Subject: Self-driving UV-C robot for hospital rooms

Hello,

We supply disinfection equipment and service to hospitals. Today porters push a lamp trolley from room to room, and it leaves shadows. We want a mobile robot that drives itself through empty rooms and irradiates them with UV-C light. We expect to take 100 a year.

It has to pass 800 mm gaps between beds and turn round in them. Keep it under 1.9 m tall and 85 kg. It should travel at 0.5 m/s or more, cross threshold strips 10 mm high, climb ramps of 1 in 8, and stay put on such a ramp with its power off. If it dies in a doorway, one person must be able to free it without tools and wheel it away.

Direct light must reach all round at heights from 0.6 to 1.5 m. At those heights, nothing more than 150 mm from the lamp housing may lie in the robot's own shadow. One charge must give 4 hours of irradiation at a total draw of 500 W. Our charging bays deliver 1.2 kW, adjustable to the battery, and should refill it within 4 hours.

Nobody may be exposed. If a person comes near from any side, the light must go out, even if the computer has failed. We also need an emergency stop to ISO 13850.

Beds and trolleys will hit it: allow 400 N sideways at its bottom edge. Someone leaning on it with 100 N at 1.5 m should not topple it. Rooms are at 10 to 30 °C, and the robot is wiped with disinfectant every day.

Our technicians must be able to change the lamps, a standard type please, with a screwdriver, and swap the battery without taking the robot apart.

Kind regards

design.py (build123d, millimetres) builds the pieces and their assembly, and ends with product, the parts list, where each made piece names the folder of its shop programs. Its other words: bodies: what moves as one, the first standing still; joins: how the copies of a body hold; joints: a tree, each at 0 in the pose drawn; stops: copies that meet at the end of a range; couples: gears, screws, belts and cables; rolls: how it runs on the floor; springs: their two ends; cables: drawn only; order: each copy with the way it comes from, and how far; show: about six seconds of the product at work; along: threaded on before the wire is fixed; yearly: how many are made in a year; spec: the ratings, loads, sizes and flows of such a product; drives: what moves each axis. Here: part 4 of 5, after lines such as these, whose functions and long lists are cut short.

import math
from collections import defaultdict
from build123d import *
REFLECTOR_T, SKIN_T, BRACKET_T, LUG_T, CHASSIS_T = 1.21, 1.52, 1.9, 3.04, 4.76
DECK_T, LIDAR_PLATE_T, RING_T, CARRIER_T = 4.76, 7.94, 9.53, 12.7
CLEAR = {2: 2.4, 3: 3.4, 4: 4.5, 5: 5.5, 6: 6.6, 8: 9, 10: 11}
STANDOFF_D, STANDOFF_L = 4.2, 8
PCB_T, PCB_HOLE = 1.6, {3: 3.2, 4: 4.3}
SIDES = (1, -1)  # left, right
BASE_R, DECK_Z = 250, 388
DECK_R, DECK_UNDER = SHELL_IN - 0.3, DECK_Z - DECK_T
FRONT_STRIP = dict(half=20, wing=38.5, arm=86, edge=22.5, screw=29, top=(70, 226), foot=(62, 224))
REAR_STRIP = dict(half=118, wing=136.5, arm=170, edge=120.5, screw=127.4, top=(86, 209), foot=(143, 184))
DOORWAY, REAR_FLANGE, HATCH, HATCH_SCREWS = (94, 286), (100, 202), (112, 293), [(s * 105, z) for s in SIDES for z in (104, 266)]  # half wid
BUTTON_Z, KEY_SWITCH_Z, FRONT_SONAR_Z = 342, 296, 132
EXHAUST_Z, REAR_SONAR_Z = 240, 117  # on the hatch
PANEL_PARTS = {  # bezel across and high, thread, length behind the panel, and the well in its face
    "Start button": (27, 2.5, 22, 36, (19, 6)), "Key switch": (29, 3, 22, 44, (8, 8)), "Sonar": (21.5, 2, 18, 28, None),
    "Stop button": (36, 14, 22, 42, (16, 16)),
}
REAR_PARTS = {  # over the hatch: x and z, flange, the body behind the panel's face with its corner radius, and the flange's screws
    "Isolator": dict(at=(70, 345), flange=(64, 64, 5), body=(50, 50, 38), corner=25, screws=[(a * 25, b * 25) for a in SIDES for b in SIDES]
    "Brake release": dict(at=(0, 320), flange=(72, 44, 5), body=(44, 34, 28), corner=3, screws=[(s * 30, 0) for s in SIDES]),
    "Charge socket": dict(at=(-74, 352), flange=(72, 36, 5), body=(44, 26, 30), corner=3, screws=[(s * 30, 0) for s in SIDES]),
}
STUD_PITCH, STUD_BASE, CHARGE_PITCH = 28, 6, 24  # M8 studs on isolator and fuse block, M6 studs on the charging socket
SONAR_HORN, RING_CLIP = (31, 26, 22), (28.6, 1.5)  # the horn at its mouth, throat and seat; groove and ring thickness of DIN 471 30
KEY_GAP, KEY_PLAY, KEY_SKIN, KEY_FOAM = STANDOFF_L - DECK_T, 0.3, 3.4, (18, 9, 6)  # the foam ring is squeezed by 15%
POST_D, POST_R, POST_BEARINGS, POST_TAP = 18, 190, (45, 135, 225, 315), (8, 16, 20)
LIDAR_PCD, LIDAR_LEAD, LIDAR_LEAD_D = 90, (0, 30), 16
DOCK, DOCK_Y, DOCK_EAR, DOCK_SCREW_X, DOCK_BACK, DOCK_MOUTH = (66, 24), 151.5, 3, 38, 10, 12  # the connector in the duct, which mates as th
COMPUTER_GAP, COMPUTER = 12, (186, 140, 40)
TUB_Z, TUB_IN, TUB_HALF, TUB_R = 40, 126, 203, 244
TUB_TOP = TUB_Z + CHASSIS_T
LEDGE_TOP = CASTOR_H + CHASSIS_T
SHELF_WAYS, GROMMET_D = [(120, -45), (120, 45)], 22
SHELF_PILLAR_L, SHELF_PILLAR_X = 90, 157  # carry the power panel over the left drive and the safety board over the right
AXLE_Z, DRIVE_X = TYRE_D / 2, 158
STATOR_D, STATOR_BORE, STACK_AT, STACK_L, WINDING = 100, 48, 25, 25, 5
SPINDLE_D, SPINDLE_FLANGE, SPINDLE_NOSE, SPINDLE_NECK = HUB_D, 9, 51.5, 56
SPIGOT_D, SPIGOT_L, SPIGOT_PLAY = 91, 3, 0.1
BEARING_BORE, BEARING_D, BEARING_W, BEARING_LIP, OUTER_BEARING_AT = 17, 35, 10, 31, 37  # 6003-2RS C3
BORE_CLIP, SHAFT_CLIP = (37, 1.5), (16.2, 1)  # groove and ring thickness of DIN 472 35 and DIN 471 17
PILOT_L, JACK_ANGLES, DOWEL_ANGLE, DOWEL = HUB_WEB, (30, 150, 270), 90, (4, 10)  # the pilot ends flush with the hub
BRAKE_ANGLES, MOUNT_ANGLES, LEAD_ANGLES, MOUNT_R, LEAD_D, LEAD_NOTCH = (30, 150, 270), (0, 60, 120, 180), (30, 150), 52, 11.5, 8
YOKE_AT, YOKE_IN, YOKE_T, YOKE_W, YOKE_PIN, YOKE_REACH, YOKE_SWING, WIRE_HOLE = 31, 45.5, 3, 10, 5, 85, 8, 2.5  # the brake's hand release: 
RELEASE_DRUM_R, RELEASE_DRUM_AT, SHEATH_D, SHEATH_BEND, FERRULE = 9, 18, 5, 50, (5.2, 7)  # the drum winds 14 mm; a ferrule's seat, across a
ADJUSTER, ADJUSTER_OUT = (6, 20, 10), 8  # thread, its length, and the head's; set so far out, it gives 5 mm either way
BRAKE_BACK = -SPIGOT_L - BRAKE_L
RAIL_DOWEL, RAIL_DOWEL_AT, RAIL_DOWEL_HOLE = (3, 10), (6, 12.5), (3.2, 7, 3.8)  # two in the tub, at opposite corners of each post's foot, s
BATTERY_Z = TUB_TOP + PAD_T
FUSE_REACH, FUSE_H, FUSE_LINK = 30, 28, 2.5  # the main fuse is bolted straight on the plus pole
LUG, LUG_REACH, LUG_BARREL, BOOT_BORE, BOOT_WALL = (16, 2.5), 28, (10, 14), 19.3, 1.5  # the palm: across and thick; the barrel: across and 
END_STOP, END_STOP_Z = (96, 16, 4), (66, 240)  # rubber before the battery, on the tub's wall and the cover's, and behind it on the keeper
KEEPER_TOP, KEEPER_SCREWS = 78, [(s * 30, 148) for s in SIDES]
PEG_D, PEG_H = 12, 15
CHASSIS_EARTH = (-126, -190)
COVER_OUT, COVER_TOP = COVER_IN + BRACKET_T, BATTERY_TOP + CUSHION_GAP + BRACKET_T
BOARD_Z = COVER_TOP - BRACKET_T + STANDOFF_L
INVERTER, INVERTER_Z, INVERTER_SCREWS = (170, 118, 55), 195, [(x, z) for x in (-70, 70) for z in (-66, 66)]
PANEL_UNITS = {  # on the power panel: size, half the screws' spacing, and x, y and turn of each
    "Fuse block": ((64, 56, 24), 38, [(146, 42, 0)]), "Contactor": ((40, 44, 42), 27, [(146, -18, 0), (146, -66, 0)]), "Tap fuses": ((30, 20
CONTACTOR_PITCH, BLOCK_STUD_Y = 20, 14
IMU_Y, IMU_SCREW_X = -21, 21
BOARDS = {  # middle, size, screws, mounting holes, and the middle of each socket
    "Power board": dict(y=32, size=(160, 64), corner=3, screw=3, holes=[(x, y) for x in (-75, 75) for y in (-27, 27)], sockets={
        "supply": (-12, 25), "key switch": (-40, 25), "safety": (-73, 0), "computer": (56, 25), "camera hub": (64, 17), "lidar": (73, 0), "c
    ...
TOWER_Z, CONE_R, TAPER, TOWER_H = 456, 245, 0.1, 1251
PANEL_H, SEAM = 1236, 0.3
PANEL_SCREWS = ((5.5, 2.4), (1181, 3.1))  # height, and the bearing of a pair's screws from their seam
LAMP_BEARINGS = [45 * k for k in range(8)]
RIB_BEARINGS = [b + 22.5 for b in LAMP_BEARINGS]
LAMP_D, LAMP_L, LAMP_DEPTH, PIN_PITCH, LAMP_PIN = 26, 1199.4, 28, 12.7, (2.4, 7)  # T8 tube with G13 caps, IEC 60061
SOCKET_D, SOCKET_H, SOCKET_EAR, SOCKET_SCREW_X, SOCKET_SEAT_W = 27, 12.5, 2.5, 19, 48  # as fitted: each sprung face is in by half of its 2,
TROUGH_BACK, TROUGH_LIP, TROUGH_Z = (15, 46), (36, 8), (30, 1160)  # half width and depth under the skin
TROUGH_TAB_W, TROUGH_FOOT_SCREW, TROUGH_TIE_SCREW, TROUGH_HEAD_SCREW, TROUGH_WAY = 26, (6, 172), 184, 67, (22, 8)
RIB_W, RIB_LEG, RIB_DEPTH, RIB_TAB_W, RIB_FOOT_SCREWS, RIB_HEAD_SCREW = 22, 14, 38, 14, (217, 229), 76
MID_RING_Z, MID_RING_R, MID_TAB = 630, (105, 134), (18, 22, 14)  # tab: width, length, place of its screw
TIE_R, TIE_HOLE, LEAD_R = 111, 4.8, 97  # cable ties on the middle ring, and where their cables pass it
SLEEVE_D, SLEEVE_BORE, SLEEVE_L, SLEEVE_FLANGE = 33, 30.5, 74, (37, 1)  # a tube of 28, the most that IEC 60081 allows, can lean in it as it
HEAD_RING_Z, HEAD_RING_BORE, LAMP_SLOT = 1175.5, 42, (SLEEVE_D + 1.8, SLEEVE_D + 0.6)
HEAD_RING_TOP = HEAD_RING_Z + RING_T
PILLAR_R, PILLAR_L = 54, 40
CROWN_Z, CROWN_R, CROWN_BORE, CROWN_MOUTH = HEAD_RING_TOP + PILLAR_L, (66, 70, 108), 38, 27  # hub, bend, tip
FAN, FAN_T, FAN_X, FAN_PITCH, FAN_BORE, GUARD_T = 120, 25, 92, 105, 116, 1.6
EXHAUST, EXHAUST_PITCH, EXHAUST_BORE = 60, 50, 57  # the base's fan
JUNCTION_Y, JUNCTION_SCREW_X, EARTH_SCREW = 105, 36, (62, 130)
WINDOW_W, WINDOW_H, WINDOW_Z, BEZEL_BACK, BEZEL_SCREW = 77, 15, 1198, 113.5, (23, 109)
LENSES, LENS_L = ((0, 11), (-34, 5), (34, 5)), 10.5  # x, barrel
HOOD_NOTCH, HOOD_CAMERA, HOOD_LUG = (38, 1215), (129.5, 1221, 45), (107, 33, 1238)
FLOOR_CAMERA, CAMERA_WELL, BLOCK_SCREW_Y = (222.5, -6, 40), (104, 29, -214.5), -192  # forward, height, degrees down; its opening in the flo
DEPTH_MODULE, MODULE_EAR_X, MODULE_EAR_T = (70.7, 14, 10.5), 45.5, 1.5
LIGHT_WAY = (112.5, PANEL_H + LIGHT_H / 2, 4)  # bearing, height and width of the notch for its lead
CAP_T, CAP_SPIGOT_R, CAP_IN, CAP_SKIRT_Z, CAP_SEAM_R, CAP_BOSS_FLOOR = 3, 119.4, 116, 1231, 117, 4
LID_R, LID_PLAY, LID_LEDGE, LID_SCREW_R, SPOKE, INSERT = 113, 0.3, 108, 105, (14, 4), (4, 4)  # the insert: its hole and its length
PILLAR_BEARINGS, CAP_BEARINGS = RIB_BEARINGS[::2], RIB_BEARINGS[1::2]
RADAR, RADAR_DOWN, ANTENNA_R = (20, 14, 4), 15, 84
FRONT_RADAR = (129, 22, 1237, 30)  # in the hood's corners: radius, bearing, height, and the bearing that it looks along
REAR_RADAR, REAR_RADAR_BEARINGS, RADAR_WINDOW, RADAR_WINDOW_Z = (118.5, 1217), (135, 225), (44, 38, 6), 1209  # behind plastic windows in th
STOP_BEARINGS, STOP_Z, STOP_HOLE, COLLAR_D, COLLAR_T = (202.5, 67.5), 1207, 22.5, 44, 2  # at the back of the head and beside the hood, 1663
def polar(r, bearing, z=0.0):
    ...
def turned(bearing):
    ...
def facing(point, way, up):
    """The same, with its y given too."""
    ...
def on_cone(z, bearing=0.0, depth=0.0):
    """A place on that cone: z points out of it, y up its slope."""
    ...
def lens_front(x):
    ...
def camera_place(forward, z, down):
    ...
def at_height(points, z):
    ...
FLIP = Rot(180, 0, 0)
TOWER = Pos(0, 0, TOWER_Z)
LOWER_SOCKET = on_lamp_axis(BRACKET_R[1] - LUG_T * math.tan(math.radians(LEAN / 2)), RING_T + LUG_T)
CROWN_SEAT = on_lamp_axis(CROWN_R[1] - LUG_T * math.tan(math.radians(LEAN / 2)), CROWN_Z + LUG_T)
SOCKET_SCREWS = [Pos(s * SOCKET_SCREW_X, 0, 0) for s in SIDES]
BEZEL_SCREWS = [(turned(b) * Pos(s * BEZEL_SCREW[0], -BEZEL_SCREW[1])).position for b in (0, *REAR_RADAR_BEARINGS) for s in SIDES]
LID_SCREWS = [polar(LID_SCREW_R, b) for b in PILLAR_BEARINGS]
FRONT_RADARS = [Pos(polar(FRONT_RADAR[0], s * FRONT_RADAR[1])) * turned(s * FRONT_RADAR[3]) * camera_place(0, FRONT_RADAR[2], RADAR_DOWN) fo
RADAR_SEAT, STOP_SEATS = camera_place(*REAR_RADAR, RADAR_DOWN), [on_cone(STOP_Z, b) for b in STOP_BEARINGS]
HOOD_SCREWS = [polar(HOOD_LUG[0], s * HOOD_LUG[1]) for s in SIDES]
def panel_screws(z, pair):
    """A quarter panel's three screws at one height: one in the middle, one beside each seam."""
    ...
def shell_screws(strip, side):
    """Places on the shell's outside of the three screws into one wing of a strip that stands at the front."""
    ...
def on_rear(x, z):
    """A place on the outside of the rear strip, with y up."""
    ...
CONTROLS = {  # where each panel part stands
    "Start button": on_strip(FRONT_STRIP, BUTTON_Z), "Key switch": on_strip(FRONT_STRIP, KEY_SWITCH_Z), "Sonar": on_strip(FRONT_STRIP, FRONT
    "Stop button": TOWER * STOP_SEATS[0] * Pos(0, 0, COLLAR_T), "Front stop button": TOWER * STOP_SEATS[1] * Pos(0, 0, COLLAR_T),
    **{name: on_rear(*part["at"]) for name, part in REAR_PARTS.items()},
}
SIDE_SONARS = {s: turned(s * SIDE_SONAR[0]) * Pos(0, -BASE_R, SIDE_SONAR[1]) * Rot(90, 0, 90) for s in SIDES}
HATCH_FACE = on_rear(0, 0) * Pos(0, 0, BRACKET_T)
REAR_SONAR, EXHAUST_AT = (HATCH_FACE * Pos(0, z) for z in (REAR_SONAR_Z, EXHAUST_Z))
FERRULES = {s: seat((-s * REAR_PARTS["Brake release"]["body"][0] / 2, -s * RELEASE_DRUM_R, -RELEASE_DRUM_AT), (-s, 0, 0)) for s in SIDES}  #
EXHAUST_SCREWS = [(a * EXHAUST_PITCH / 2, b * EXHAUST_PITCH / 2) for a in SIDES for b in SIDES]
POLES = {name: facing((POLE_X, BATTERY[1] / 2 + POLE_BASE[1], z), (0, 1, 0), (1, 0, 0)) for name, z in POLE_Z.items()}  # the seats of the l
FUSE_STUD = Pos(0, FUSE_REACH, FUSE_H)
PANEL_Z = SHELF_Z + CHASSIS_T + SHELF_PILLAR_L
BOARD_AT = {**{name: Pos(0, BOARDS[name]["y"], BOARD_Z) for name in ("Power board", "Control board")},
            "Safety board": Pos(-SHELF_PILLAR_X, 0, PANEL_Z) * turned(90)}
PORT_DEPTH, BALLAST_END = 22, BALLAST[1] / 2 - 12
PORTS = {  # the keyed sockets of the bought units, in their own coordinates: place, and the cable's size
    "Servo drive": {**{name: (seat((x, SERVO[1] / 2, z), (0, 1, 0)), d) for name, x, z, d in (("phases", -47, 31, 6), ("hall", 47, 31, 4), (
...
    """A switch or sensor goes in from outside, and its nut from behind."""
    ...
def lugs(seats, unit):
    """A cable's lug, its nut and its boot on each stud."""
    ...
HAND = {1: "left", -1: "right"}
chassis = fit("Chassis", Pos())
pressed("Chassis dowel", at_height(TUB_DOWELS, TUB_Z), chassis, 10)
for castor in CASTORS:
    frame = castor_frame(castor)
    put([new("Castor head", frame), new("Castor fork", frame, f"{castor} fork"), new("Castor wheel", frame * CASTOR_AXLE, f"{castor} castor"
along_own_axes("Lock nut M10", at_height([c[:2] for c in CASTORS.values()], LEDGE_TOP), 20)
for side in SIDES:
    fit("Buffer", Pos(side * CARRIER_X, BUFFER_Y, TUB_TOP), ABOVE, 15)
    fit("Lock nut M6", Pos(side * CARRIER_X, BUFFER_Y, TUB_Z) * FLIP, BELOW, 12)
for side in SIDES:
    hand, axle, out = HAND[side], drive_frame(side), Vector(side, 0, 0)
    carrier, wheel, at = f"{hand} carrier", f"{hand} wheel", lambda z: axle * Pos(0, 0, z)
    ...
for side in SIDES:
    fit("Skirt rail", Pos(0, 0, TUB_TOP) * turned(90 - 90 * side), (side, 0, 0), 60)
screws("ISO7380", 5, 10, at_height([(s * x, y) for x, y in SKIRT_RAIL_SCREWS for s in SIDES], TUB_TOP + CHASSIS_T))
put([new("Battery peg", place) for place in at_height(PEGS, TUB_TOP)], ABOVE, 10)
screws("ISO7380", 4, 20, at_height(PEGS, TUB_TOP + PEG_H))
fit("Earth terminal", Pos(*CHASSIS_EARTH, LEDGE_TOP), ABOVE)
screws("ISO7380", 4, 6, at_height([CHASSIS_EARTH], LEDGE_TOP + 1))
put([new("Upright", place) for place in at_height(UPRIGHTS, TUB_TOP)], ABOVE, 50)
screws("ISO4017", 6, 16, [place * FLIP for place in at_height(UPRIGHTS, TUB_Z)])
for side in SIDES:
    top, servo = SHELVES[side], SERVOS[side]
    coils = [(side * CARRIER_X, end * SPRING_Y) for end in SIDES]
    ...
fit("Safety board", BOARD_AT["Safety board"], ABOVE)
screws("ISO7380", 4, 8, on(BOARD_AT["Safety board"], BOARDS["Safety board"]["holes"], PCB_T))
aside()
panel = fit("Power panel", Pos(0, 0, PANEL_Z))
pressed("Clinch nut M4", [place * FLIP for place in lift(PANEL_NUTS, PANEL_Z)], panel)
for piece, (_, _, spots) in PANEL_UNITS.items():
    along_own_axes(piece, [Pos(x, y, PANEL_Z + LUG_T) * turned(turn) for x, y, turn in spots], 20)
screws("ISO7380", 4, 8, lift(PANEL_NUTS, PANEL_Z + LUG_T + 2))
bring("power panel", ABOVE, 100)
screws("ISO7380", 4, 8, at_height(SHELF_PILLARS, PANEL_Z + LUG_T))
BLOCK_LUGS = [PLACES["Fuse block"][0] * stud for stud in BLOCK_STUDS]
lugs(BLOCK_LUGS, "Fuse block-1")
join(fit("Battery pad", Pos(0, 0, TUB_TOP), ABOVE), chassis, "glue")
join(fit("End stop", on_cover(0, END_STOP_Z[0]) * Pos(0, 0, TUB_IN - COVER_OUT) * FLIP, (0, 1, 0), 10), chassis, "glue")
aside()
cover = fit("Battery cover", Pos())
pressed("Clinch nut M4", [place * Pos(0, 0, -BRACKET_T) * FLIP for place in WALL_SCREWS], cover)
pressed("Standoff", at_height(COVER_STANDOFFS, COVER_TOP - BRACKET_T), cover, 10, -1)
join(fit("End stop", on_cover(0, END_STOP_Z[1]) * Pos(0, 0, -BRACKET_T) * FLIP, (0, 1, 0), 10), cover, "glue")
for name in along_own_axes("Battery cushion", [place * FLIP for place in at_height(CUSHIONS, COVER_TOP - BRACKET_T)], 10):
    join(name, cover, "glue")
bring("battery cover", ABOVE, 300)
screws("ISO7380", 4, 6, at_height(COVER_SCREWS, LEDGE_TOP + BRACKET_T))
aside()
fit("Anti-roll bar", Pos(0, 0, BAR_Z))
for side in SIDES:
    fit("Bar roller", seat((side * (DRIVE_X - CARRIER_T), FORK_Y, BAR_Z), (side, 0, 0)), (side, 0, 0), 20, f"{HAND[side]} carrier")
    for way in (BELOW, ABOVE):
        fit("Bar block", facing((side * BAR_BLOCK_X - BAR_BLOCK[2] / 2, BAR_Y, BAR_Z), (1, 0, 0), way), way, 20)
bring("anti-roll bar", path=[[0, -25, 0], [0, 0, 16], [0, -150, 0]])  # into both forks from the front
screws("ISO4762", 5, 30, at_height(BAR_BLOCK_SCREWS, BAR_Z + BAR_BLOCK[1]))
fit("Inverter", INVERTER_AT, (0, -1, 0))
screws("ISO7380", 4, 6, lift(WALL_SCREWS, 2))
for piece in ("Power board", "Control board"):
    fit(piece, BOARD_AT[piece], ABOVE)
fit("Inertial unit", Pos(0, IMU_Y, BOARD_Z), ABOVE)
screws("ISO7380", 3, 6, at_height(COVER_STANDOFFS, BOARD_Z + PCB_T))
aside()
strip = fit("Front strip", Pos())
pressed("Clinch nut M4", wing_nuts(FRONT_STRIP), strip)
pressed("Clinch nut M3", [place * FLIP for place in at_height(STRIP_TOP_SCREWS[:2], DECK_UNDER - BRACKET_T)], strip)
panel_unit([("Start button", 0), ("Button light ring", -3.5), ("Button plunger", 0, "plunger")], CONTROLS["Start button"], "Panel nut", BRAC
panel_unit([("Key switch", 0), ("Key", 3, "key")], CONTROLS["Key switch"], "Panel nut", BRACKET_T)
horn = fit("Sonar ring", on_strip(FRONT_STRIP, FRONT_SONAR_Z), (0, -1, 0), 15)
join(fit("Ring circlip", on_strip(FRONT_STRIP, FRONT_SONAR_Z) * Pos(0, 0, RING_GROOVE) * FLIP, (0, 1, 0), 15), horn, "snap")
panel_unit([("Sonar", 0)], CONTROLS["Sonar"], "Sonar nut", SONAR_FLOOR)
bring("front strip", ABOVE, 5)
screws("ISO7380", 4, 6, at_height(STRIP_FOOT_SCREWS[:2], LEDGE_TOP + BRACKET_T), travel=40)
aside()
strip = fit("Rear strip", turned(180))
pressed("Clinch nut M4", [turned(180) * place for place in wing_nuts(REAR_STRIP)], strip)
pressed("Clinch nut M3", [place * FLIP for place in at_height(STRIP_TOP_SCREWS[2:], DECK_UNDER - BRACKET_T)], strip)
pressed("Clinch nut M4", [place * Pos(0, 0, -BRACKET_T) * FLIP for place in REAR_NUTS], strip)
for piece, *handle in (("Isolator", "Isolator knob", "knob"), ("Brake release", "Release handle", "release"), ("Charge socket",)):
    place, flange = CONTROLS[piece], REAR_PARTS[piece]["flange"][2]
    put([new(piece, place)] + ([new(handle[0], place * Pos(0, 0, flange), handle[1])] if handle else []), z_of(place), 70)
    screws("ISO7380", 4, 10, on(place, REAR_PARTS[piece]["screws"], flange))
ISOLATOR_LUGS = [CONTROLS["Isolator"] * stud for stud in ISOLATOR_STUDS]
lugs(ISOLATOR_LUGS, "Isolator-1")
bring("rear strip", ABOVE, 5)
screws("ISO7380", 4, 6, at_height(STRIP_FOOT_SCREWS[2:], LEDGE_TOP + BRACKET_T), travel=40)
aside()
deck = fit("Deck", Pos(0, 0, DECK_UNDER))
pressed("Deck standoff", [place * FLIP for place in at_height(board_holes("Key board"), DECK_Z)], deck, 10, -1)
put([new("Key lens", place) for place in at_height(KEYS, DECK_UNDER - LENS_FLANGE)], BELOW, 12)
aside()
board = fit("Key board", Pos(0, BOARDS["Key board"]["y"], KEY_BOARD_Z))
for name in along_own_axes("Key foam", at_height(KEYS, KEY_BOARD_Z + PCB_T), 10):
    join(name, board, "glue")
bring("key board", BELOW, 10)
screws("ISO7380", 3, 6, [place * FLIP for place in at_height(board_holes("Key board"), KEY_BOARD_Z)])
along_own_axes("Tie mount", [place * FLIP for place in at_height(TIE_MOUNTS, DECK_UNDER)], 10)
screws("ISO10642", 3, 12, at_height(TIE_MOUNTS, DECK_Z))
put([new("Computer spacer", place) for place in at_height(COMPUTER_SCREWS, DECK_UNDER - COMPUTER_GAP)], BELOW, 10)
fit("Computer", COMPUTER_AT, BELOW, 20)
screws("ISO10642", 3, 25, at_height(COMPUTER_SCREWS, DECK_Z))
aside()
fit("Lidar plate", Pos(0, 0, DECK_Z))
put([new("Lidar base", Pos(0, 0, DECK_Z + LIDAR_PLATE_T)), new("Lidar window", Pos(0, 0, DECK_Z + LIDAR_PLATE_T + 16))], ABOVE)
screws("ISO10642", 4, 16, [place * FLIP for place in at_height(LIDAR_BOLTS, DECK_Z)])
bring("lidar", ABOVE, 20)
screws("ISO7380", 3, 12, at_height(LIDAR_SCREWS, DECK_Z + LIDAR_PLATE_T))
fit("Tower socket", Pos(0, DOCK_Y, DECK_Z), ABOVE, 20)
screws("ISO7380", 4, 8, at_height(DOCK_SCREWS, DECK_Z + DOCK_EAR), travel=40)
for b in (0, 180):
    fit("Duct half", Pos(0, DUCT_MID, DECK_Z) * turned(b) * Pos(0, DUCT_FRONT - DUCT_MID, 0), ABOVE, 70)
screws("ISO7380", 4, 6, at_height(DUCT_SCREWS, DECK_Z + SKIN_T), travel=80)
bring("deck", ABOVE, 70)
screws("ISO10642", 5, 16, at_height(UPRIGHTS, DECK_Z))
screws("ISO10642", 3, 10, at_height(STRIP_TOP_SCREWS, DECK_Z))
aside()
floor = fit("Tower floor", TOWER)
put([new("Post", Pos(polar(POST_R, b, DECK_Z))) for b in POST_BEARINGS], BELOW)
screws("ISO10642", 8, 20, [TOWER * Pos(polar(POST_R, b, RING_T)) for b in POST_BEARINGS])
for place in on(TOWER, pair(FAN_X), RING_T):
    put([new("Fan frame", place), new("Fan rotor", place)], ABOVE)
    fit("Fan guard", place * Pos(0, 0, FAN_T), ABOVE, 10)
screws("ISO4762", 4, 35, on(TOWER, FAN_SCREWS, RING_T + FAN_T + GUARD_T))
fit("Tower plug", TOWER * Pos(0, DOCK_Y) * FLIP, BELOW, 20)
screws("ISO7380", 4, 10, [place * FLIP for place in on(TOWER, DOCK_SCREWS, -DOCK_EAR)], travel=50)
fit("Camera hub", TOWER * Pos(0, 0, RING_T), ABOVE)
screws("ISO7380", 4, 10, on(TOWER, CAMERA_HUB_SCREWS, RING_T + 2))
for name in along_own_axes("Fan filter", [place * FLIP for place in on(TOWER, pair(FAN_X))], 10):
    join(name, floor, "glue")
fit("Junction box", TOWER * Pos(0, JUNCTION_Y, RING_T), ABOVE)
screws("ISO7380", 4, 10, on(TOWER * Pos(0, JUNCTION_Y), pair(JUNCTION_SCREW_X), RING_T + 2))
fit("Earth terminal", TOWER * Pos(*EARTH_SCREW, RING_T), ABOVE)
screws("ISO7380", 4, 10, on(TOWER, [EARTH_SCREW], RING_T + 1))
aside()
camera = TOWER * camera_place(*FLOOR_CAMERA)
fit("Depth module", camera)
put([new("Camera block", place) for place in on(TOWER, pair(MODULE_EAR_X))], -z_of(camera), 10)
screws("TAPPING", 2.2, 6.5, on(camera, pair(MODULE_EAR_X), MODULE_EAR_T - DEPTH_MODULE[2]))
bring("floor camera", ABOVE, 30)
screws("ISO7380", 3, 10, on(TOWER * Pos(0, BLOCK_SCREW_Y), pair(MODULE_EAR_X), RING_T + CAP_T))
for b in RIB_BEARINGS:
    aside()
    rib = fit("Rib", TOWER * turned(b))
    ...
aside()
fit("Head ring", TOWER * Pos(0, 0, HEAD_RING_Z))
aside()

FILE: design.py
bezel = fit("Camera bezel", TOWER)
for x, d in LENSES:
    join(fit("Infrared imager" if x else "Wide camera", TOWER * Pos(x, -lens_front(x), WINDOW_Z) * Rot(90, 0, 0), (0, -1, 0), 15), bezel, "glue")
bring("front camera", ABOVE, 20)
for b in REAR_RADAR_BEARINGS:
    aside()
    window = fit("Radar window", TOWER * turned(b))
    join(fit("Radar", TOWER * turned(b) * RADAR_SEAT, -z_of(turned(b) * RADAR_SEAT), 15), window, "glue")
    bring(f"radar at {b}", ABOVE, 20)
screws("TAPPING", 2.9, 16, [place * FLIP for place in on(TOWER, BEZEL_SCREWS, HEAD_RING_Z)])
bring("head ring", ABOVE, 30)
screws("ISO7380", 4, 16, on(TOWER, [polar(RIB_HEAD_SCREW, b) for b in RIB_BEARINGS], HEAD_RING_TOP))
for b in LAMP_BEARINGS:  # each reflector is built with its lower holder, slid in between floor and head ring, and screwed from below and above
    foot, low = TOWER * turned(b), TOWER * turned(b) * LOWER_SOCKET
    foot_screws = [(s * TROUGH_FOOT_SCREW[0], -TROUGH_FOOT_SCREW[1]) for s in SIDES]
    aside()
    trough = fit("Reflector", foot)
    pressed("Clinch nut M4", [TOWER * Pos(polar(TROUGH_HEAD_SCREW, b, HEAD_RING_Z - REFLECTOR_T)) * FLIP] + on(foot, foot_screws, RING_T + LUG_T + REFLECTOR_T), trough)
    pressed("Clinch nut M3", on(foot, [(0, -TROUGH_TIE_SCREW)], RING_T + LUG_T + REFLECTOR_T), trough)
    lead_hole = TOWER * on_cone(TROUGH_WAY[0], b, TROUGH_BACK[1] + REFLECTOR_T)
    join(fit("Lead grommet", lead_hole, z_of(lead_hole), 10), trough, "snap")
    aside()
    fit("Holder bracket", foot * Pos(0, 0, RING_T))
    fit("Lamp holder", low, z_of(low), 20)
    screws("ISO7380", 3, 6, [low * p for p in lift(SOCKET_SCREWS, SOCKET_EAR)])
    bring(f"holder at {b}", BELOW, 30)
    screws("ISO10642", 3, 8, [foot * Pos(0, -TROUGH_TIE_SCREW, RING_T) * FLIP])
    bring(f"reflector at {b}", polar(1, b), 150)
    screws("ISO7380", 4, 20, [place * FLIP for place in on(foot, foot_screws)])
    screws("ISO7380", 4, 16, on(TOWER, [polar(TROUGH_HEAD_SCREW, b)], HEAD_RING_TOP))

# ---- Tower: skin and stop buttons
for b, piece in zip(POST_BEARINGS, ("Left front panel", "Left rear panel", "Right rear panel", "Right front panel")):
    fit(piece, TOWER * turned(b), polar(1, b), 60)
    for row, length in zip(PANEL_SCREWS, (10, 8)):
        screws("ISO7380", 4, length, [TOWER * turned(b) * place for place in panel_screws(*row)])
for b, name, mushroom in zip(STOP_BEARINGS, ("Stop button", "Front stop button"), ("mushroom", "front mushroom")):
    stop = CONTROLS[name]
    fit("Stop collar", TOWER * turned(b), z_of(stop), 10)
    panel_unit([("Stop button", 0), ("Stop mushroom", 4, mushroom)], stop, "Panel nut", COLLAR_T + SKIN_T + 0.86, path=[numbers(-42 * z_of(stop)), [0, 0, 60]])

# ---- Tower: lamps and head
along_own_axes("Pillar", [TOWER * Pos(polar(PILLAR_R, b, HEAD_RING_TOP)) for b in PILLAR_BEARINGS], 12)
aside()
crown = fit("Crown", TOWER * Pos(0, 0, CROWN_Z))
pressed("Clinch nut M4", [TOWER * Pos(polar(PILLAR_R, b, CROWN_Z)) * FLIP for b in CAP_BEARINGS], crown)
bring("crown", ABOVE, 20)
screws("ISO7380", 4, 10, [TOWER * Pos(polar(PILLAR_R, b, CROWN_Z + LUG_T)) for b in PILLAR_BEARINGS])
along_own_axes("Lamp sleeve", [TOWER * turned(b) * CROWN_SEAT for b in LAMP_BEARINGS], SLEEVE_L + 5)
aside()
cap = fit("Top cap", TOWER)
pressed("Insert", on(TOWER, LID_SCREWS, TOWER_H - CAP_T), cap, 6)
join(fit("Light line", TOWER * Pos(0, 0, PANEL_H), BELOW, 15), cap, "glue")
for name in along_own_axes("Antenna", [TOWER * turned(b) * Pos(0, -ANTENNA_R, TOWER_H - CAP_T - SPOKE[1]) * FLIP for b in CAP_BEARINGS[::2]], 20):
    join(name, cap, "glue")
aside()
camera = TOWER * camera_place(*HOOD_CAMERA)
hood = fit("Hood", TOWER)
fit("Depth module", camera, (0, 1, 0), 30)
screws("TAPPING", 2.2, 6.5, [place * FLIP for place in on(camera, pair(MODULE_EAR_X), -DEPTH_MODULE[2])])
for place, s in zip(FRONT_RADARS, SIDES):
    join(fit("Radar", TOWER * place, -polar(1, s * FRONT_RADAR[3]), 20), hood, "glue")
bring("hood", BELOW, 25)
screws("TAPPING", 2.9, 9.5, [place * FLIP for place in on(TOWER, HOOD_SCREWS, HOOD_LUG[2])])
bring("head", ABOVE, 50)
screws("ISO7380", 4, 10, [TOWER * Pos(polar(PILLAR_R, b, CROWN_Z + LUG_T + CAP_BOSS_FLOOR)) for b in CAP_BEARINGS])
for b in LAMP_BEARINGS:
    low, high = TOWER * turned(b) * LOWER_SOCKET, TOWER * turned(b) * CROWN_SEAT * Pos(0, 0, SLEEVE_FLANGE[1] + SOCKET_EAR)
    fit("Lamp", low * Pos(0, 0, SOCKET_H), z_of(low), LAMP_L + 50)
    join(fit("Upper holder", high * FLIP, z_of(low), 40), crown, "snap")
fit("Lid", TOWER * Pos(0, 0, TOWER_H - CAP_T), ABOVE, 10)
screws("ISO10642", 3, 8, on(TOWER, LID_SCREWS, TOWER_H))
bring("tower", ABOVE, 100)
screws("ISO4762", 8, 16, [Pos(polar(POST_R, b, DECK_UNDER)) * FLIP for b in POST_BEARINGS])

# ---- Base shells
for side in SIDES:
    aside()
    fit(f"{HAND[side].capitalize()} shell", Pos())
    panel_unit([("Sonar", 0)], SIDE_SONARS[side], "Sonar nut", SKIN_T + 0.28)
    bring(f"{HAND[side]} shell", (side, 0, 0), 100)
    screws("ISO7380", 4, 8, shell_screws(FRONT_STRIP, side) + [turned(180) * place for place in shell_screws(REAR_STRIP, -side)])

# ---- The battery goes in last, through the rear doorway, and comes out the same way
BATTERY_AT, REAR = Pos(0, 0, BATTERY_Z), Vector(0, 1, 0)
battery = fit("Battery", BATTERY_AT, REAR, 400)
aside()
keeper = fit("Battery keeper", Pos())
join(fit("End stop", facing((0, TUB_IN, END_STOP_Z[0]), -REAR, ABOVE), -REAR, 10), keeper, "glue")
bring("keeper", REAR, 130)
screws("ISO7380", 5, 10, at_height(KEEPER_SCREWS, TUB_TOP + LUG_T))
plus = BATTERY_AT * POLES["plus"]
fuse = fit("Main fuse", plus, REAR, 20)
nut = fit("Pole nut", plus * Pos(0, 0, FUSE_LINK), REAR, 15)
join(fit("Pole cap", plus * Pos(0, 0, FUSE_LINK), REAR, 15), nut, "press")
FUSE_LUG, MINUS_LUG = plus * FUSE_STUD, BATTERY_AT * POLES["minus"]
lugs([FUSE_LUG], fuse)
lugs([MINUS_LUG], battery)
aside()
fit("Hatch", on_rear(0, 0))
fan = EXHAUST_AT * Pos(0, 0, -BRACKET_T - FAN_T)
put([new("Exhaust fan frame", fan), new("Exhaust fan rotor", fan)], -REAR)
fit("Exhaust guard", fan * FLIP, -REAR, 10)
screws("ISO7380", 4, 35, on(EXHAUST_AT, EXHAUST_SCREWS))
along_own_axes("Lock nut M4", [place * FLIP for place in on(fan, EXHAUST_SCREWS, -GUARD_T)], 12)
panel_unit([("Sonar", 0)], REAR_SONAR, "Sonar nut", BRACKET_T)
bring("hatch", REAR, 60)
screws("ISO7380", 4, 6, on(HATCH_FACE, HATCH_SCREWS))
ORDER = STACK[0]


# ================================================================ Cables
CABLES = []
RED, BLACK, GREY, ORANGE, PTFE, EARTH = "red rubber", "black rubber", "grey plastic", "orange plastic", "white plastic", "green plastic"


def cable(d, finish, *corners, bodies=(), bend=0):
    """Runs straight from corner to corner, and round each on that bend's radius, or one of over three diameters. bodies: those that carry its first corners."""
    corners = [Vector(c) for c in corners]
    ways = [(b - a).normalized() for a, b in zip(corners, corners[1:])]
    through = [(0, corners[0], ways[0])]
    for k, (corner, a, b) in enumerate(zip(corners[1:], ways, ways[1:]), 1):
        back = max(max(bend, 3.2 * d) * math.tan(math.radians(a.get_angle(b)) / 2), d)
        through += [(k, corner - a * back, a), (k, corner + b * back, b)]
    through.append((len(ways), corners[-1], ways[-1]))
    CABLES.append({"d": d, "finish": finish, "through": [[bodies[k] if k < len(bodies) else "frame", [round(v, 2) for v in point], numbers(way)] for k, point, way in through]})


def plug(board, socket, z):
    """Down from a height into a board's socket."""
    foot = (BOARD_AT[board] * Pos(*BOARDS[board]["sockets"][socket], PCB_T)).position
    return [level(foot, z), foot]


def safety(socket, z):
    return plug("Safety board", socket, z)


def power(socket, z):
    return plug("Power board", socket, z)


def control(socket, z):
    return plug("Control board", socket, z)


def out_of(place, *points):
    return [(place * Pos(*point)).position for point in points]


def in_tower(*points):
    return out_of(TOWER, *points)


def dock(lane, row):
    """A place in the tower's connector. Row 0 is for data, fans and the camera hub's supply, row 1 for the safety board."""
    return (4.6 * lane - 8, DOCK_Y + 10 * row - 5)


def into_plug(way, z):
    """Down from a height in the tower into the back of the plug."""
    return in_tower((*way, z), (*way, RING_T))


def from_socket(way, z):
    """Out of the back of the socket, down to a height under the deck."""
    return [(*way, DECK_Z - DOCK_BACK), (*way, z)]


def riser(lane, head_z, row=0):
    """From the head down the middle of the tower, and through the tie on the middle ring."""
    return in_tower((3.6 * lane, 5 * row, head_z), (3.6 * lane, 5 * row, HEAD_RING_Z - 150), (3.2 * lane, LEAD_R + 4.4 * (row - 0.5), MID_RING_Z))


def to_outer_row(socket, z):
    """From under the tower's socket, inside the rear right upright, to the safety board."""
    return [(-120, 130, z), (-160, 76, z), *safety(socket, z)]


def port(piece, name, straight, copy=0):
    """Straight into a unit's socket from so far off."""
    return out_of(PLACES[piece][copy] * PORTS[piece][name][0], (0, 0, straight), (0, 0, 0))


def behind(piece, straight, x=0, place=None):
    """Straight out of the back of a panel part."""
    length = PANEL_PARTS[piece][3]
    return out_of(place or CONTROLS[piece], (x, 0, -length), (x, 0, -length - straight))


def level(point, z):
    return (point.X, point.Y, z)


def from_lug(place):
    return (place * Pos(0, LUG_REACH, LUG_BARREL[0] / 2)).position


def to_safety_board(d, lead, lane, socket):
    """A lead from the head: down to the tower's plug, and on from its socket."""
    z, way = 328 - 4 * lane, dock(lane, 1)
    cable(d, GREY, *lead, *riser(lane, Vector(lead[-1]).Z - TOWER_Z, 1), *into_plug(way, 150))
    cable(d, GREY, *from_socket(way, z), *to_outer_row(socket, z))


# ---- Battery, fuses, isolator and contactors
PANEL_TOP, GAP_X = PANEL_Z + LUG_T, 97  # leads pass down between the battery cover and the panel or board beside it
(BLOCK_L, BLOCK_W, _), _, ((BLOCK_X, BLOCK_Y, _),) = PANEL_UNITS["Fuse block"]
BLOCK_IN, BLOCK_OUT, BLOCK_REAR = BLOCK_X - BLOCK_L / 2, BLOCK_X + BLOCK_L / 2, BLOCK_Y + BLOCK_W / 2
(COIL_W, _, COIL_H), _, ((CONTACTOR_X, FIRST_Y, _), (_, SECOND_Y, _)) = PANEL_UNITS["Contactor"]

OUTER_STUD, INNER_STUD, STUD_Z = CONTACTOR_X + CONTACTOR_PITCH / 2, CONTACTOR_X - CONTACTOR_PITCH / 2, PANEL_TOP + COIL_H + 8
(_, _, TAP_H), _, ((TAP_X, TAP_Y, _),) = PANEL_UNITS["Tap fuses"]
fused, negative, switch_in, switch_out, block_plus, block_minus = map(from_lug, (FUSE_LUG, MINUS_LUG, *ISOLATOR_LUGS, *BLOCK_LUGS))
cable(8, RED, fused, (switch_in.X, fused.Y, fused.Z), switch_in)
cable(8, RED, switch_out, (block_plus.X, switch_out.Y, switch_out.Z), (block_plus.X, 118, block_plus.Z), block_plus)
cable(8, BLACK, negative, (block_minus.X, negative.Y, negative.Z), (block_minus.X, negative.Y, block_minus.Z), block_minus)
for s, finish, z in ((1, RED, 297), (-1, BLACK, 305)):
    stud = out_of(CONTROLS["Charge socket"], (s * CHARGE_PITCH / 2, -3, -REAR_PARTS["Charge socket"]["body"][2] - 6))[0]
    cable(6, finish, stud, level(stud, z), (BLOCK_X + 5 * s, stud.Y, z), (BLOCK_X + 5 * s, BLOCK_REAR, z))
cable(6, RED, (BLOCK_OUT, 26, 310), (204, 26, 310), (204, FIRST_Y, STUD_Z), (OUTER_STUD + 2.5, FIRST_Y, STUD_Z))
cable(6, RED, (INNER_STUD, FIRST_Y - 2.5, STUD_Z - 1), (INNER_STUD, SECOND_Y + 2.5, STUD_Z - 1))
feed, back = port("Inverter", "plus", 40), port("Inverter", "minus", 34)
cable(6, RED, (OUTER_STUD, SECOND_Y - 2.5, STUD_Z), (OUTER_STUD, feed[0].Y, STUD_Z), *feed)
cable(6, BLACK, (BLOCK_OUT, 52, 300), (213, 52, 300), (213, -70, 330), (144, -101, 330), level(back[0], 330), *back)
cable(4.5, RED, (INNER_STUD - 2.5, FIRST_Y, STUD_Z - 2), (GAP_X, FIRST_Y, STUD_Z - 2), (GAP_X, FIRST_Y, 266), *port("Servo drive", "plus", 29))
cable(4.5, RED, (INNER_STUD - 2, FIRST_Y + 1.5, STUD_Z + 2), (110, -4, STUD_Z + 2), (110, -4, 300), (-GAP_X, -4, 300), (-GAP_X, -12, 266), *port("Servo drive", "plus", 29, 1))
cable(4.5, BLACK, (BLOCK_IN, 22, 310), (GAP_X, 22, 310), (GAP_X, 22, 250), *port("Servo drive", "minus", 22))
cable(4.5, BLACK, (BLOCK_IN, 65, 300), (90, 70, 300), (-GAP_X, 70, 300), (-GAP_X, 70, 268), (-GAP_X - 6, 30, 262), *port("Servo drive", "minus", 22, 1))
cable(5, GREY, (BLOCK_IN, 52, 312), *power("supply", 312))
cable(5, GREY, *power("safety", 311)[::-1], *safety("supply", 311))
for k, (y, z) in enumerate(((FIRST_Y + 5, 321), (SECOND_Y + 5, 317)), 1):
    cable(4, GREY, (CONTACTOR_X - COIL_W / 2, y, z), (108, y + 2, z), *safety(f"contactor {k}", z))
cable(3, RED, (INNER_STUD + 2.4, FIRST_Y - 0.7, STUD_Z + 3), (CONTACTOR_X + 8, TAP_Y + 8, STUD_Z + 3), (TAP_X, TAP_Y + 8, STUD_Z + 3), (TAP_X, TAP_Y + 8, PANEL_TOP + TAP_H))
cable(3, RED, (OUTER_STUD + 2.5, SECOND_Y, STUD_Z), (TAP_X, TAP_Y - 8, STUD_Z), (TAP_X, TAP_Y - 8, PANEL_TOP + TAP_H))
cable(4, GREY, (TAP_X, TAP_Y, PANEL_TOP + TAP_H), (TAP_X, TAP_Y, 356), (150, -79, 356), *safety("precharge", 356))
cable(3, GREY, *port("Inverter", "remote", 40)[::-1], (-125, -140, 310), *safety("inverter", 310))
cable(3, GREY, *port("Servo drive", "bus out", 22, 1)[::-1], (-150, -112, 256), (-150, -112, 310), *safety("speed", 310))
for piece, socket, x, way in (("Brake release", "release", 17, [(-126, 164, 314), (-159, 132, 302)]), ("Charge socket", "charge", 0, [(-120, 152, 330), (-143, 126, 302)])):
    cable(3, GREY, *out_of(CONTROLS[piece], *[(x, 0, -REAR_PARTS[piece]["body"][2] - straight) for straight in (0, 22)]), *way, *safety(socket, 302))

# ---- Drives: the leads are potted into the spindle's flange, leave the carrier in a loop, and rise through the shelf's grommets
for k, s in enumerate(SIDES):
    carrier, yoke, (x, y), lead_z, tang_z = f"{HAND[s]} carrier", f"{HAND[s]} yoke", SHELF_WAYS[1], AXLE_Z + MOUNT_R / 2, AXLE_Z + YOKE_REACH
    for d, finish, end, name in ((6, ORANGE, -s, "phases"), (4, GREY, s, "hall")):
        winding = (s * (DRIVE_X + STACK_AT - WINDING), end * (y - 6), lead_z - 3.5)
        cable(d, finish, winding, (s * (DRIVE_X + SPINDLE_FLANGE + 1), end * y, lead_z), (s * 136, end * y, lead_z), (s * 108, end * (y + 16), 125), (s * (x + 3), end * (y + 2), 168), *port("Servo drive", name, 41, k), bodies=3 * [carrier])
    cable(4, GREY, (s * 106, 0, AXLE_Z + 17), (s * 106, 0, 112), (s * 104, -14, 140), (s * (x - 3), 3 - y, 174), (s * (x - 3), 3 - y, 222), *port("Servo drive", "encoder", 30, k), bodies=2 * [carrier])
    past_board = [(s * (x - 3), y - 3, 220), *([(GAP_X, 40, 262), (GAP_X, 40, 317)] if s > 0 else [(-GAP_X, 56, 236), (-GAP_X, 92, 252), (-GAP_X, 92, 317)])]
    cable(4, GREY, (s * (DRIVE_X + BRAKE_BACK), 14, AXLE_Z + 35), (s * GAP_X, 14, AXLE_Z + 35), (s * 102, 36, 144), (s * (x - 3), y - 3, 172), *past_board, *safety(f"{HAND[s]} brake", 317), bodies=2 * [carrier])
    bus = port("Servo drive", "bus", 66, k)
    cable(4, GREY, *bus[::-1], (s * GAP_X, -36, 262), (s * GAP_X, -44, 311), *control(f"{HAND[s]} drive", 311))
    sonar = behind("Sonar", 22, place=SIDE_SONARS[s])
    cable(3, GREY, *sonar, level(sonar[1], 320), *control(f"{HAND[s]} sonar", 320))
    # The release's Bowden cable: its sheath runs from the adjuster on the carrier's horn to the control's side, its wire from a nipple behind the yoke to the handle's drum
    ferrule, drum = out_of(CONTROLS["Brake release"] * FERRULES[s], (0, 0, -FERRULE[1]), (0, 0, -REAR_PARTS["Brake release"]["body"][0] / 2))
    cable(SHEATH_D, BLACK, (s * (DRIVE_X + ADJUSTER_OUT + ADJUSTER[2] - FERRULE[1]), 0, tang_z), (s * 240, 0, tang_z), (s * 218, 98, 190), (s * 160, 176, 270), (s * 104, ferrule.Y, ferrule.Z), ferrule, bodies=2 * [carrier], bend=SHEATH_BEND)
    wire = [[yoke, [s * (DRIVE_X - SPIGOT_L - YOKE_AT - 2), 0, tang_z], [s, 0, 0]], *CABLES[-1]["through"], ["release", numbers(drum), [-s, 0, 0]]]
    CABLES.append({"d": 1.6, "finish": "steel", "through": wire})

# ---- Controls, computer and lidar
PORT_Z, OVER_COMPUTER, LIDAR_Z, KEY_PLUG_Z = DECK_UNDER - COMPUTER_GAP - PORT_DEPTH, DECK_UNDER - COMPUTER_GAP / 2, DECK_Z + LIDAR_PLATE_T, DECK_UNDER - KEY_GAP + 0.7
KEY_PLUG = Vector(BOARDS["Key board"]["sockets"]["keys"]) + Vector(0, BOARDS["Key board"]["y"], KEY_PLUG_Z)
cable(3, GREY, *behind("Sonar", 14), (-48, -195, 310), *control("front sonar", 310))
cable(3, GREY, *behind("Sonar", 14, place=REAR_SONAR), (-104, 172, REAR_SONAR_Z), (-104, 172, 292), (-64, 84, 308), *control("rear sonar", 308))
cable(5, GREY, *behind("Key switch", 34), (-28, -140, 327), *power("key switch", 327))
cable(4, GREY, *behind("Start button", 42, 4), *control("button", 325))
cable(3, GREY, *behind("Start button", 22, -4), (-126, -104, BUTTON_Z), (-126, 50, 326), *safety("reset", 304))
cable(1.2, GREY, KEY_PLUG, (KEY_PLUG.X, -150, KEY_PLUG_Z), *control("keys", PORT_Z))
cable(2, GREY, *safety("link", 316)[::-1], *control("link", 316))
cable(3, GREY, *power("control", 310)[::-1], *control("supply", 310))
cable(3, GREY, port("Computer", "serial", 0)[1], *control("computer", PORT_Z))
cable(3, BLACK, (-10, IMU_Y, BOARD_Z + 12), (-10, IMU_Y, 326), (-20, -62, 326), *port("Computer", "inertial", 24))
cable(4, GREY, *power("computer", 322)[::-1], (54, 125, 322), *port("Computer", "supply", 22))
cable(3, GREY, (1, LIDAR_LEAD[1] + 4, LIDAR_Z), (1, LIDAR_LEAD[1] + 4, OVER_COMPUTER), (104, LIDAR_LEAD[1] + 4, OVER_COMPUTER), (104, 32, 310), *power("lidar", 310))
ethernet = port("Computer", "lidar", 19)
cable(5, BLACK, (2, ethernet[0].Y, LIDAR_Z), (2, ethernet[0].Y, OVER_COMPUTER), level(ethernet[0], OVER_COMPUTER), *ethernet)
cable(2.5, GREY, *out_of(fan, (EXHAUST / 2, 0, FAN_T / 2), (EXHAUST / 2 + 14, 0, FAN_T / 2)), (-110, 180, EXHAUST_Z), *to_outer_row("fan 3", 307))

# ---- Lamps: 230 V through the tower's connector to the junction box and each ballast, and a pair of leads to each holder
BOX_TOP, MAINS_WAY, ON_COVER = RING_T + 24, (24, DOCK_Y), COVER_TOP + 4
mains = port("Inverter", "mains", 0)[1]
cable(7, ORANGE, mains, level(mains, ON_COVER), (86, -118, ON_COVER), (86, 96, ON_COVER), *from_socket(MAINS_WAY, ON_COVER + 6)[::-1])
cable(7, ORANGE, *into_plug(MAINS_WAY, 66)[::-1], *in_tower((22, JUNCTION_Y, 66), (22, JUNCTION_Y, BOX_TOP)))
cable(2.5, EARTH, *in_tower((22, JUNCTION_Y + 17, 20), (26, EARTH_SCREW[1] + 4, 20), (EARTH_SCREW[0] - 18, EARTH_SCREW[1] + 12, 20), *[(EARTH_SCREW[0] + x, EARTH_SCREW[1] + y, RING_T + z) for x, y, z in ((-18, 32, 6), (0, 27, 2), (0, 14, 2))]))
bond = port("Inverter", "earth", -CHASSIS_EARTH[0] - INVERTER[0] / 2)
cable(3, EARTH, *bond[::-1], (CHASSIS_EARTH[0], CHASSIS_EARTH[1] + 26, 118), (CHASSIS_EARTH[0], CHASSIS_EARTH[1] + 26, LEDGE_TOP + 2), (CHASSIS_EARTH[0], CHASSIS_EARTH[1] + 14, LEDGE_TOP + 2))
for k, (b, (x, y)) in enumerate(zip(PILLAR_BEARINGS, ((-4, -8), (6, -6), (-14, 8), (-16, -6)))):
    cable(5, ORANGE, *in_tower((x, JUNCTION_Y + y, BOX_TOP), (x, JUNCTION_Y + y, 54)), *port("Ballast", "mains", 46, k))
    for s in SIDES:
        lamp = TOWER * turned(b + s * 22.5)
        cable(3, PTFE, *out_of(lamp * LOWER_SOCKET, (0, SOCKET_D / 2, 9.5), (0, SOCKET_D / 2 + 24, 9.5)), *port("Ballast", (-1, s), 62, k))
        lead = out_of(lamp * CROWN_SEAT * Pos(0, 8, SLEEVE_FLANGE[1] + SOCKET_EAR), (0, 0, 0), (0, 0, 9.5))
        cable(2.5, PTFE, *lead, *out_of(lamp, (0, 7 - CROWN_BORE, lead[1].Z - TOWER_Z), (0, 7 - CROWN_BORE, HEAD_RING_Z - 20)), *in_tower(polar(LEAD_R, b + s * 4, MID_RING_Z)), *port("Ballast", (1, s), 40, k))

# ---- Fans, cameras and the head; every lead of the tower ends in its plug
OVER_CROWN, UNDER_SPOKE = CROWN_Z + 13, TOWER_H - CAP_T - SPOKE[1]
for k, s in enumerate(SIDES, 1):
    way, z = dock(2 * s, 0), 311.5 - 1.5 * s
    cable(3, GREY, *in_tower((s * 55, FAN / 2, 22), (s * 55, 78, 22), (s * 55, 84, 76)), *into_plug(way, 76))
    cable(3, GREY, *from_socket(way, z), *to_outer_row(f"fan {k}", z))
cable(3, BLACK, *out_of(TOWER * camera_place(*FLOOR_CAMERA), (31, 0, -DEPTH_MODULE[2]), (31, 0, -DEPTH_MODULE[2] - 7)), *in_tower((31, -205, 20), (31, -170, 20)), *port("Camera hub", "floor camera", 40))
cable(3, BLACK, *out_of(TOWER * camera_place(*HOOD_CAMERA), (28, 0, -DEPTH_MODULE[2]), (28, 0, -DEPTH_MODULE[2] - 13.5)), *in_tower(polar(92, 19, OVER_CROWN - 4.5)), *riser(2, OVER_CROWN - 4.5), *port("Camera hub", "hood camera", 120))
for k, (lane, (x, d)) in enumerate(zip((0, -1, 1), LENSES)):
    y = LENS_L - lens_front(x)
    way = [(x, y, WINDOW_Z), (x, y + 24, WINDOW_Z), (x / 4, -64, WINDOW_Z)] if x else [(0, y - 1, WINDOW_Z + d / 2), (0, y - 1, WINDOW_Z + 14), (24, y + 6, WINDOW_Z + 14), (24, -75, WINDOW_Z + 14), (9, -44, WINDOW_Z + 14)]
    cable(2 if x else 1, BLACK, *in_tower(*way), *riser(lane, way[-1][2]), *port("Camera hub", f"lens {k}", 120))
cable(4, BLACK, *port("Camera hub", "computer", 20)[::-1], *in_tower((-10, 62, 90)), *into_plug(dock(0, 0), 90))
cable(4, BLACK, *from_socket(dock(0, 0), PORT_Z), *port("Computer", "cameras", 16))
cable(3, GREY, *port("Camera hub", "supply", 20)[::-1], *in_tower((10, 62, 90)), *into_plug(dock(3, 0), 90))
cable(3, GREY, *from_socket(dock(3, 0), 316), (64, 100, 306), *power("camera hub", 306))
for s, b in zip(SIDES, CAP_BEARINGS[::2]):
    lead = out_of(TOWER * turned(b), (4, -ANTENNA_R, UNDER_SPOKE - 0.8), (14, -ANTENNA_R + 8, UNDER_SPOKE - 0.8), (14, -40, UNDER_SPOKE - 0.8))
    cable(1.5, BLACK, *lead, *riser(4 * s, UNDER_SPOKE - 0.8), *into_plug(dock(4 * s, 0), 150))
    cable(1.5, BLACK, *from_socket(dock(4 * s, 0), PORT_Z), *port("Computer", f"antenna {s}", 16))
for k, (place, s) in enumerate(zip(FRONT_RADARS, SIDES), 1):
    to_safety_board(3, out_of(TOWER * place, (0, 1, -RADAR[2])) + in_tower(*[polar(r, s * b, OVER_CROWN) for r, b in ((104, 23), (80, 20), (54, 8))]), s, f"radar {k}")
for k, b in enumerate(REAR_RADAR_BEARINGS):
    lead = out_of(TOWER * turned(b) * RADAR_SEAT, (RADAR[0] / 2, -2, -RADAR[2] / 2), (RADAR[0] / 2 + 20, -2, -9)) + in_tower(polar(70, b + 22.5, REAR_RADAR[1]))
    to_safety_board(3, lead, 2 - 5 * k, f"radar {k + 3}")
to_safety_board(4, behind("Stop button", 12) + in_tower(polar(52, STOP_BEARINGS[0] - 16, STOP_Z - 5)), -2, "stop")
cable(4, GREY, *behind("Stop button", 12, -6), *in_tower(*[polar(70, b, STOP_Z - 5) for b in (180, 135, 90)]), *behind("Stop button", 12, place=CONTROLS["Front stop button"])[::-1])  # puts both stop buttons in series; it runs between pillars and lamps
to_safety_board(2.5, in_tower(polar(CAP_SPIGOT_R, *LIGHT_WAY[:2])), 3, "light line")


def copies(piece, shape):
    return [place * shape for place in PLACES[piece]]


if __name__ == "__main__":
    assembly = Compound(children=[
        *copies("Chassis", make_chassis()),  # Chassis
        *copies("Castor head", make_castor_head()),  # Castor head
        *copies("Castor fork", make_castor_fork()),  # Castor fork
        *copies("Castor wheel", make_castor_wheel()),  # Castor wheel
        *copies("Castor tread", make_castor_tread()),  # Castor tread
        *copies("Lock nut M10", make_lock_nut(10)),  # Lock nut M10

        *copies("Buffer", make_buffer()),  # Buffer
        *copies("Lock nut M6", make_lock_nut(6)),  # Lock nut M6
        *copies("Spindle", make_spindle()),  # Spindle
        *copies("Bearing outer ring", tube(BEARING_D, 23.2, BEARING_W)),  # Bearing outer ring
        *copies("Bearing inner ring", tube(22.8, BEARING_BORE, BEARING_W)),  # Bearing inner ring
        *copies("Bearing spacer", make_bearing_spacer()),  # Bearing spacer
        *copies("Shaft spacer", make_shaft_spacer()),  # Shaft spacer
        *copies("Bore circlip", make_circlip(*BORE_CLIP, -3.4)),  # Bore circlip
        *copies("Dust ring", make_dust_ring()),  # Dust ring
        *copies("Stator", make_stator()),  # Stator
        *copies("Winding", make_winding()),  # Winding
        *copies("Wheel shaft", make_wheel_shaft()),  # Wheel shaft
        *copies("Shaft circlip", make_circlip(*SHAFT_CLIP, 2.3)),  # Shaft circlip
        *copies("Dowel", make_dowel(*DOWEL)),  # Dowel
        *copies("Parallel key", make_parallel_key()),  # Parallel key
        *copies("Brake body", make_brake_body()),  # Brake body
        *copies("Brake disc", make_brake_disc()),  # Brake disc
        *copies("Brake yoke", make_brake_yoke()),  # Brake yoke
        *copies("Encoder plate", make_encoder_plate()),  # Encoder plate
        *copies("Encoder hub", make_encoder_hub()),  # Encoder hub
        *copies("Encoder", make_encoder()),  # Encoder
        *copies("Set screw M3x3", make_set_screw(3, 3)),  # Set screw M3x3
        *copies("Hub", make_hub()),  # Hub
        *copies("Magnet ring", make_magnet_ring()),  # Magnet ring
        *copies("Tyre", make_tyre()),  # Tyre
        *copies("Wheel carrier", make_wheel_carrier()),  # Wheel carrier
        *copies("Adjuster", make_adjuster()),  # Adjuster
        *copies("Adjuster nut", make_thin_nut(ADJUSTER[0], 10, 3)),  # Adjuster nut
        *copies("Rail post", make_rail_post()),  # Rail post
        *copies("Chassis dowel", make_dowel(*RAIL_DOWEL)),  # Chassis dowel
        *copies("Rail", make_rail()),  # Rail
        *copies("Carriage", make_carriage()),  # Carriage
        *copies("Spring seat", make_spring_seat()),  # Spring seat
        *copies("Anti-roll bar", make_anti_roll_bar()),  # Anti-roll bar
        *copies("Bar roller", make_bar_roller()),  # Bar roller
        *copies("Bar block", make_bar_block()),  # Bar block
        *copies("Skirt rail", make_skirt_rail()),  # Skirt rail
        *copies("Battery peg", tube(PEG_D, 4.3, PEG_H)),  # Battery peg
        *copies("Earth terminal", make_earth_terminal()),  # Earth terminal
        *copies("Upright", make_upright()),  # Upright
        *copies("Spring", make_spring()),  # Spring
        *copies("Shelf", make_shelf()),  # Shelf
        *copies("Grommet", make_grommet(GROMMET_D, CHASSIS_T)),  # Grommet
        *copies("Servo drive", make_servo_drive()),  # Servo drive
        *copies("Board pillar", make_pillar(SHELF_PILLAR_L)),  # Board pillar
        *copies("Safety board", make_safety_board()),  # Safety board
        *copies("Power panel", make_power_panel()),  # Power panel
        *copies("Tap fuses", panel_case("Tap fuses")),  # Tap fuses
        *copies("Battery pad", make_battery_pad()),  # Battery pad
        *copies("End stop", make_end_stop()),  # End stop
        *copies("Battery", make_battery()),  # Battery
        *copies("Battery keeper", make_battery_keeper()),  # Battery keeper
        *copies("Battery cushion", make_battery_cushion()),  # Battery cushion
        *copies("Battery cover", make_battery_cover()),  # Battery cover
        *copies("Clinch nut M4", make_clinch_nut(4)),  # Clinch nut M4
        *copies("Standoff", tube(STANDOFF_D, 3, STANDOFF_L)),  # Standoff
        *copies("Battery lug", make_battery_lug()),  # Battery lug
        *copies("Pole nut", make_thin_nut(8, 13, 6.8)),  # Pole nut
        *copies("Pole boot", make_pole_boot()),  # Pole boot
        *copies("Pole cap", make_pole_cap()),  # Pole cap
        *copies("Inverter", make_inverter()),  # Inverter
        *copies("Contactor", make_contactor()),  # Contactor
        *copies("Main fuse", make_main_fuse()),  # Main fuse
        *copies("Fuse block", make_fuse_block()),  # Fuse block
        *copies("Power board", make_power_board()),  # Power board
        *copies("Control board", make_control_board()),  # Control board
        *copies("Inertial unit", cased((32, 22, 12), pair(IMU_SCREW_X), CLEAR[3], PCB_T)),  # Inertial unit
        *copies("Front strip", make_front_strip()),  # Front strip
        *copies("Clinch nut M3", make_clinch_nut(3)),  # Clinch nut M3
        *copies("Start button", make_panel_part("Start button")),  # Start button
        *copies("Button light ring", tube(19, 15, 6)),  # Button light ring
        *copies("Button plunger", make_button_plunger()),  # Button plunger
        *copies("Panel nut", make_thin_nut(22, 25, 3)),  # Panel nut
        *copies("Key switch", make_panel_part("Key switch")),  # Key switch
        *copies("Key", make_key()),  # Key
        *copies("Sonar ring", make_sonar_ring()),  # Sonar ring
        *copies("Ring circlip", make_circlip(*RING_CLIP, 3.2)),  # Ring circlip
        *copies("Sonar", make_panel_part("Sonar")),  # Sonar
        *copies("Sonar nut", make_thin_nut(18, 22, 4)),  # Sonar nut
        *copies("Rear strip", make_rear_strip()),  # Rear strip
        *copies("Hatch", make_hatch()),  # Hatch
        *copies("Exhaust fan frame", make_fan_frame(EXHAUST, EXHAUST_PITCH, EXHAUST_BORE)),  # Exhaust fan frame
        *copies("Exhaust fan rotor", make_fan_rotor(EXHAUST)),  # Exhaust fan rotor
        *copies("Exhaust guard", make_fan_guard(EXHAUST, EXHAUST_PITCH)),  # Exhaust guard
        *copies("Lock nut M4", make_lock_nut(4)),  # Lock nut M4
        *copies("Stop button", make_panel_part("Stop button")),  # Stop button
        *copies("Stop mushroom", make_mushroom()),  # Stop mushroom
        *copies("Isolator", make_isolator()),  # Isolator
        *copies("Isolator knob", make_turn_knob(38)),  # Isolator knob
        *copies("Charge socket", make_charge_socket()),  # Charge socket
        *copies("Brake release", make_brake_release()),  # Brake release
        *copies("Release handle", make_release_handle()),  # Release handle
        *copies("Deck", make_deck()),  # Deck
        *copies("Deck standoff", tube(STANDOFF_D, 3, STANDOFF_L)),  # Deck standoff
        *copies("Key lens", make_key_lens()),  # Key lens
        *copies("Key foam", tube(*KEY_FOAM)),  # Key foam
        *copies("Key board", make_key_board()),  # Key board
        *copies("Tie mount", make_tie_mount()),  # Tie mount
        *copies("Computer spacer", tube(8, 3.2, COMPUTER_GAP)),  # Computer spacer
        *copies("Computer", make_computer()),  # Computer
        *copies("Lidar plate", make_lidar_plate()),  # Lidar plate
        *copies("Lidar base", make_lidar_base()),  # Lidar base
        *copies("Lidar window", make_lidar_window()),  # Lidar window
        *copies("Tower socket", make_tower_socket()),  # Tower socket
        *copies("Duct half", make_duct_half()),  # Duct half
        *copies("Tower floor", make_tower_floor()),  # Tower floor
        *copies("Post", make_post()),  # Post
        *copies("Fan frame", make_fan_frame(FAN, FAN_PITCH, FAN_BORE)),  # Fan frame
        *copies("Fan rotor", make_fan_rotor(FAN)),  # Fan rotor
        *copies("Fan guard", make_fan_guard(FAN, FAN_PITCH)),  # Fan guard
        *copies("Tower plug", make_tower_plug()),  # Tower plug
        *copies("Camera hub", make_camera_hub()),  # Camera hub
        *copies("Fan filter", make_fan_filter()),  # Fan filter
        *copies("Junction box", cased((58, 34, 24), pair(JUNCTION_SCREW_X))),  # Junction box
        *copies("Depth module", make_depth_module()),  # Depth module
        *copies("Camera block", make_camera_block()),  # Camera block
        *copies("Rib", make_rib()),  # Rib
        *copies("Ballast", make_ballast()),  # Ballast
        *copies("Middle ring", make_middle_ring()),  # Middle ring
        *copies("Lead tie", make_cable_tie(17, 5)),  # Lead tie
        *copies("Riser tie", make_cable_tie(30, 9.5)),  # Riser tie
        *copies("Holder bracket", make_holder_bracket()),  # Holder bracket
        *copies("Lamp holder", make_lamp_holder()),  # Lamp holder
        *copies("Reflector", make_reflector()),  # Reflector
        *copies("Lead grommet", make_grommet(TROUGH_WAY[1], REFLECTOR_T, 1.5)),  # Lead grommet
        *copies("Head ring", make_head_ring()),  # Head ring
        *copies("Camera bezel", make_camera_bezel()),  # Camera bezel
        *copies("Wide camera", make_lens_camera(LENSES[0][1])),  # Wide camera
        *copies("Infrared imager", make_lens_camera(LENSES[1][1])),  # Infrared imager
        *copies("Radar window", make_radar_window()),  # Radar window
        *copies("Stop collar", make_stop_collar()),  # Stop collar
        *copies("Pillar", make_pillar(PILLAR_L)),  # Pillar
        *copies("Crown", make_crown()),  # Crown
        *copies("Lamp sleeve", make_lamp_sleeve()),  # Lamp sleeve
        *copies("Upper holder", make_upper_holder()),  # Upper holder
        *copies("Lamp", make_lamp()),  # Lamp
        *copies("Left front panel", make_left_front_panel()),  # Left front panel
        *copies("Left rear panel", make_left_rear_panel()),  # Left rear panel
        *copies("Right rear panel", make_right_rear_panel()),  # Right rear panel
        *copies("Right front panel", make_right_front_panel()),  # Right front panel
        *copies("Top cap", make_top_cap()),  # Top cap
        *copies("Insert", make_insert()),  # Insert
        *copies("Lid", make_lid()),  # Lid
        *copies("Light line", make_light_line()),  # Light line
        *copies("Radar", make_radar()),  # Radar
        *copies("Antenna", cased((8, 40, 1), [], corner=1)),  # Antenna
        *copies("Hood", make_hood()),  # Hood
        *copies("Left shell", make_left_shell()),  # Left shell
        *copies("Right shell", make_right_shell()),  # Right shell
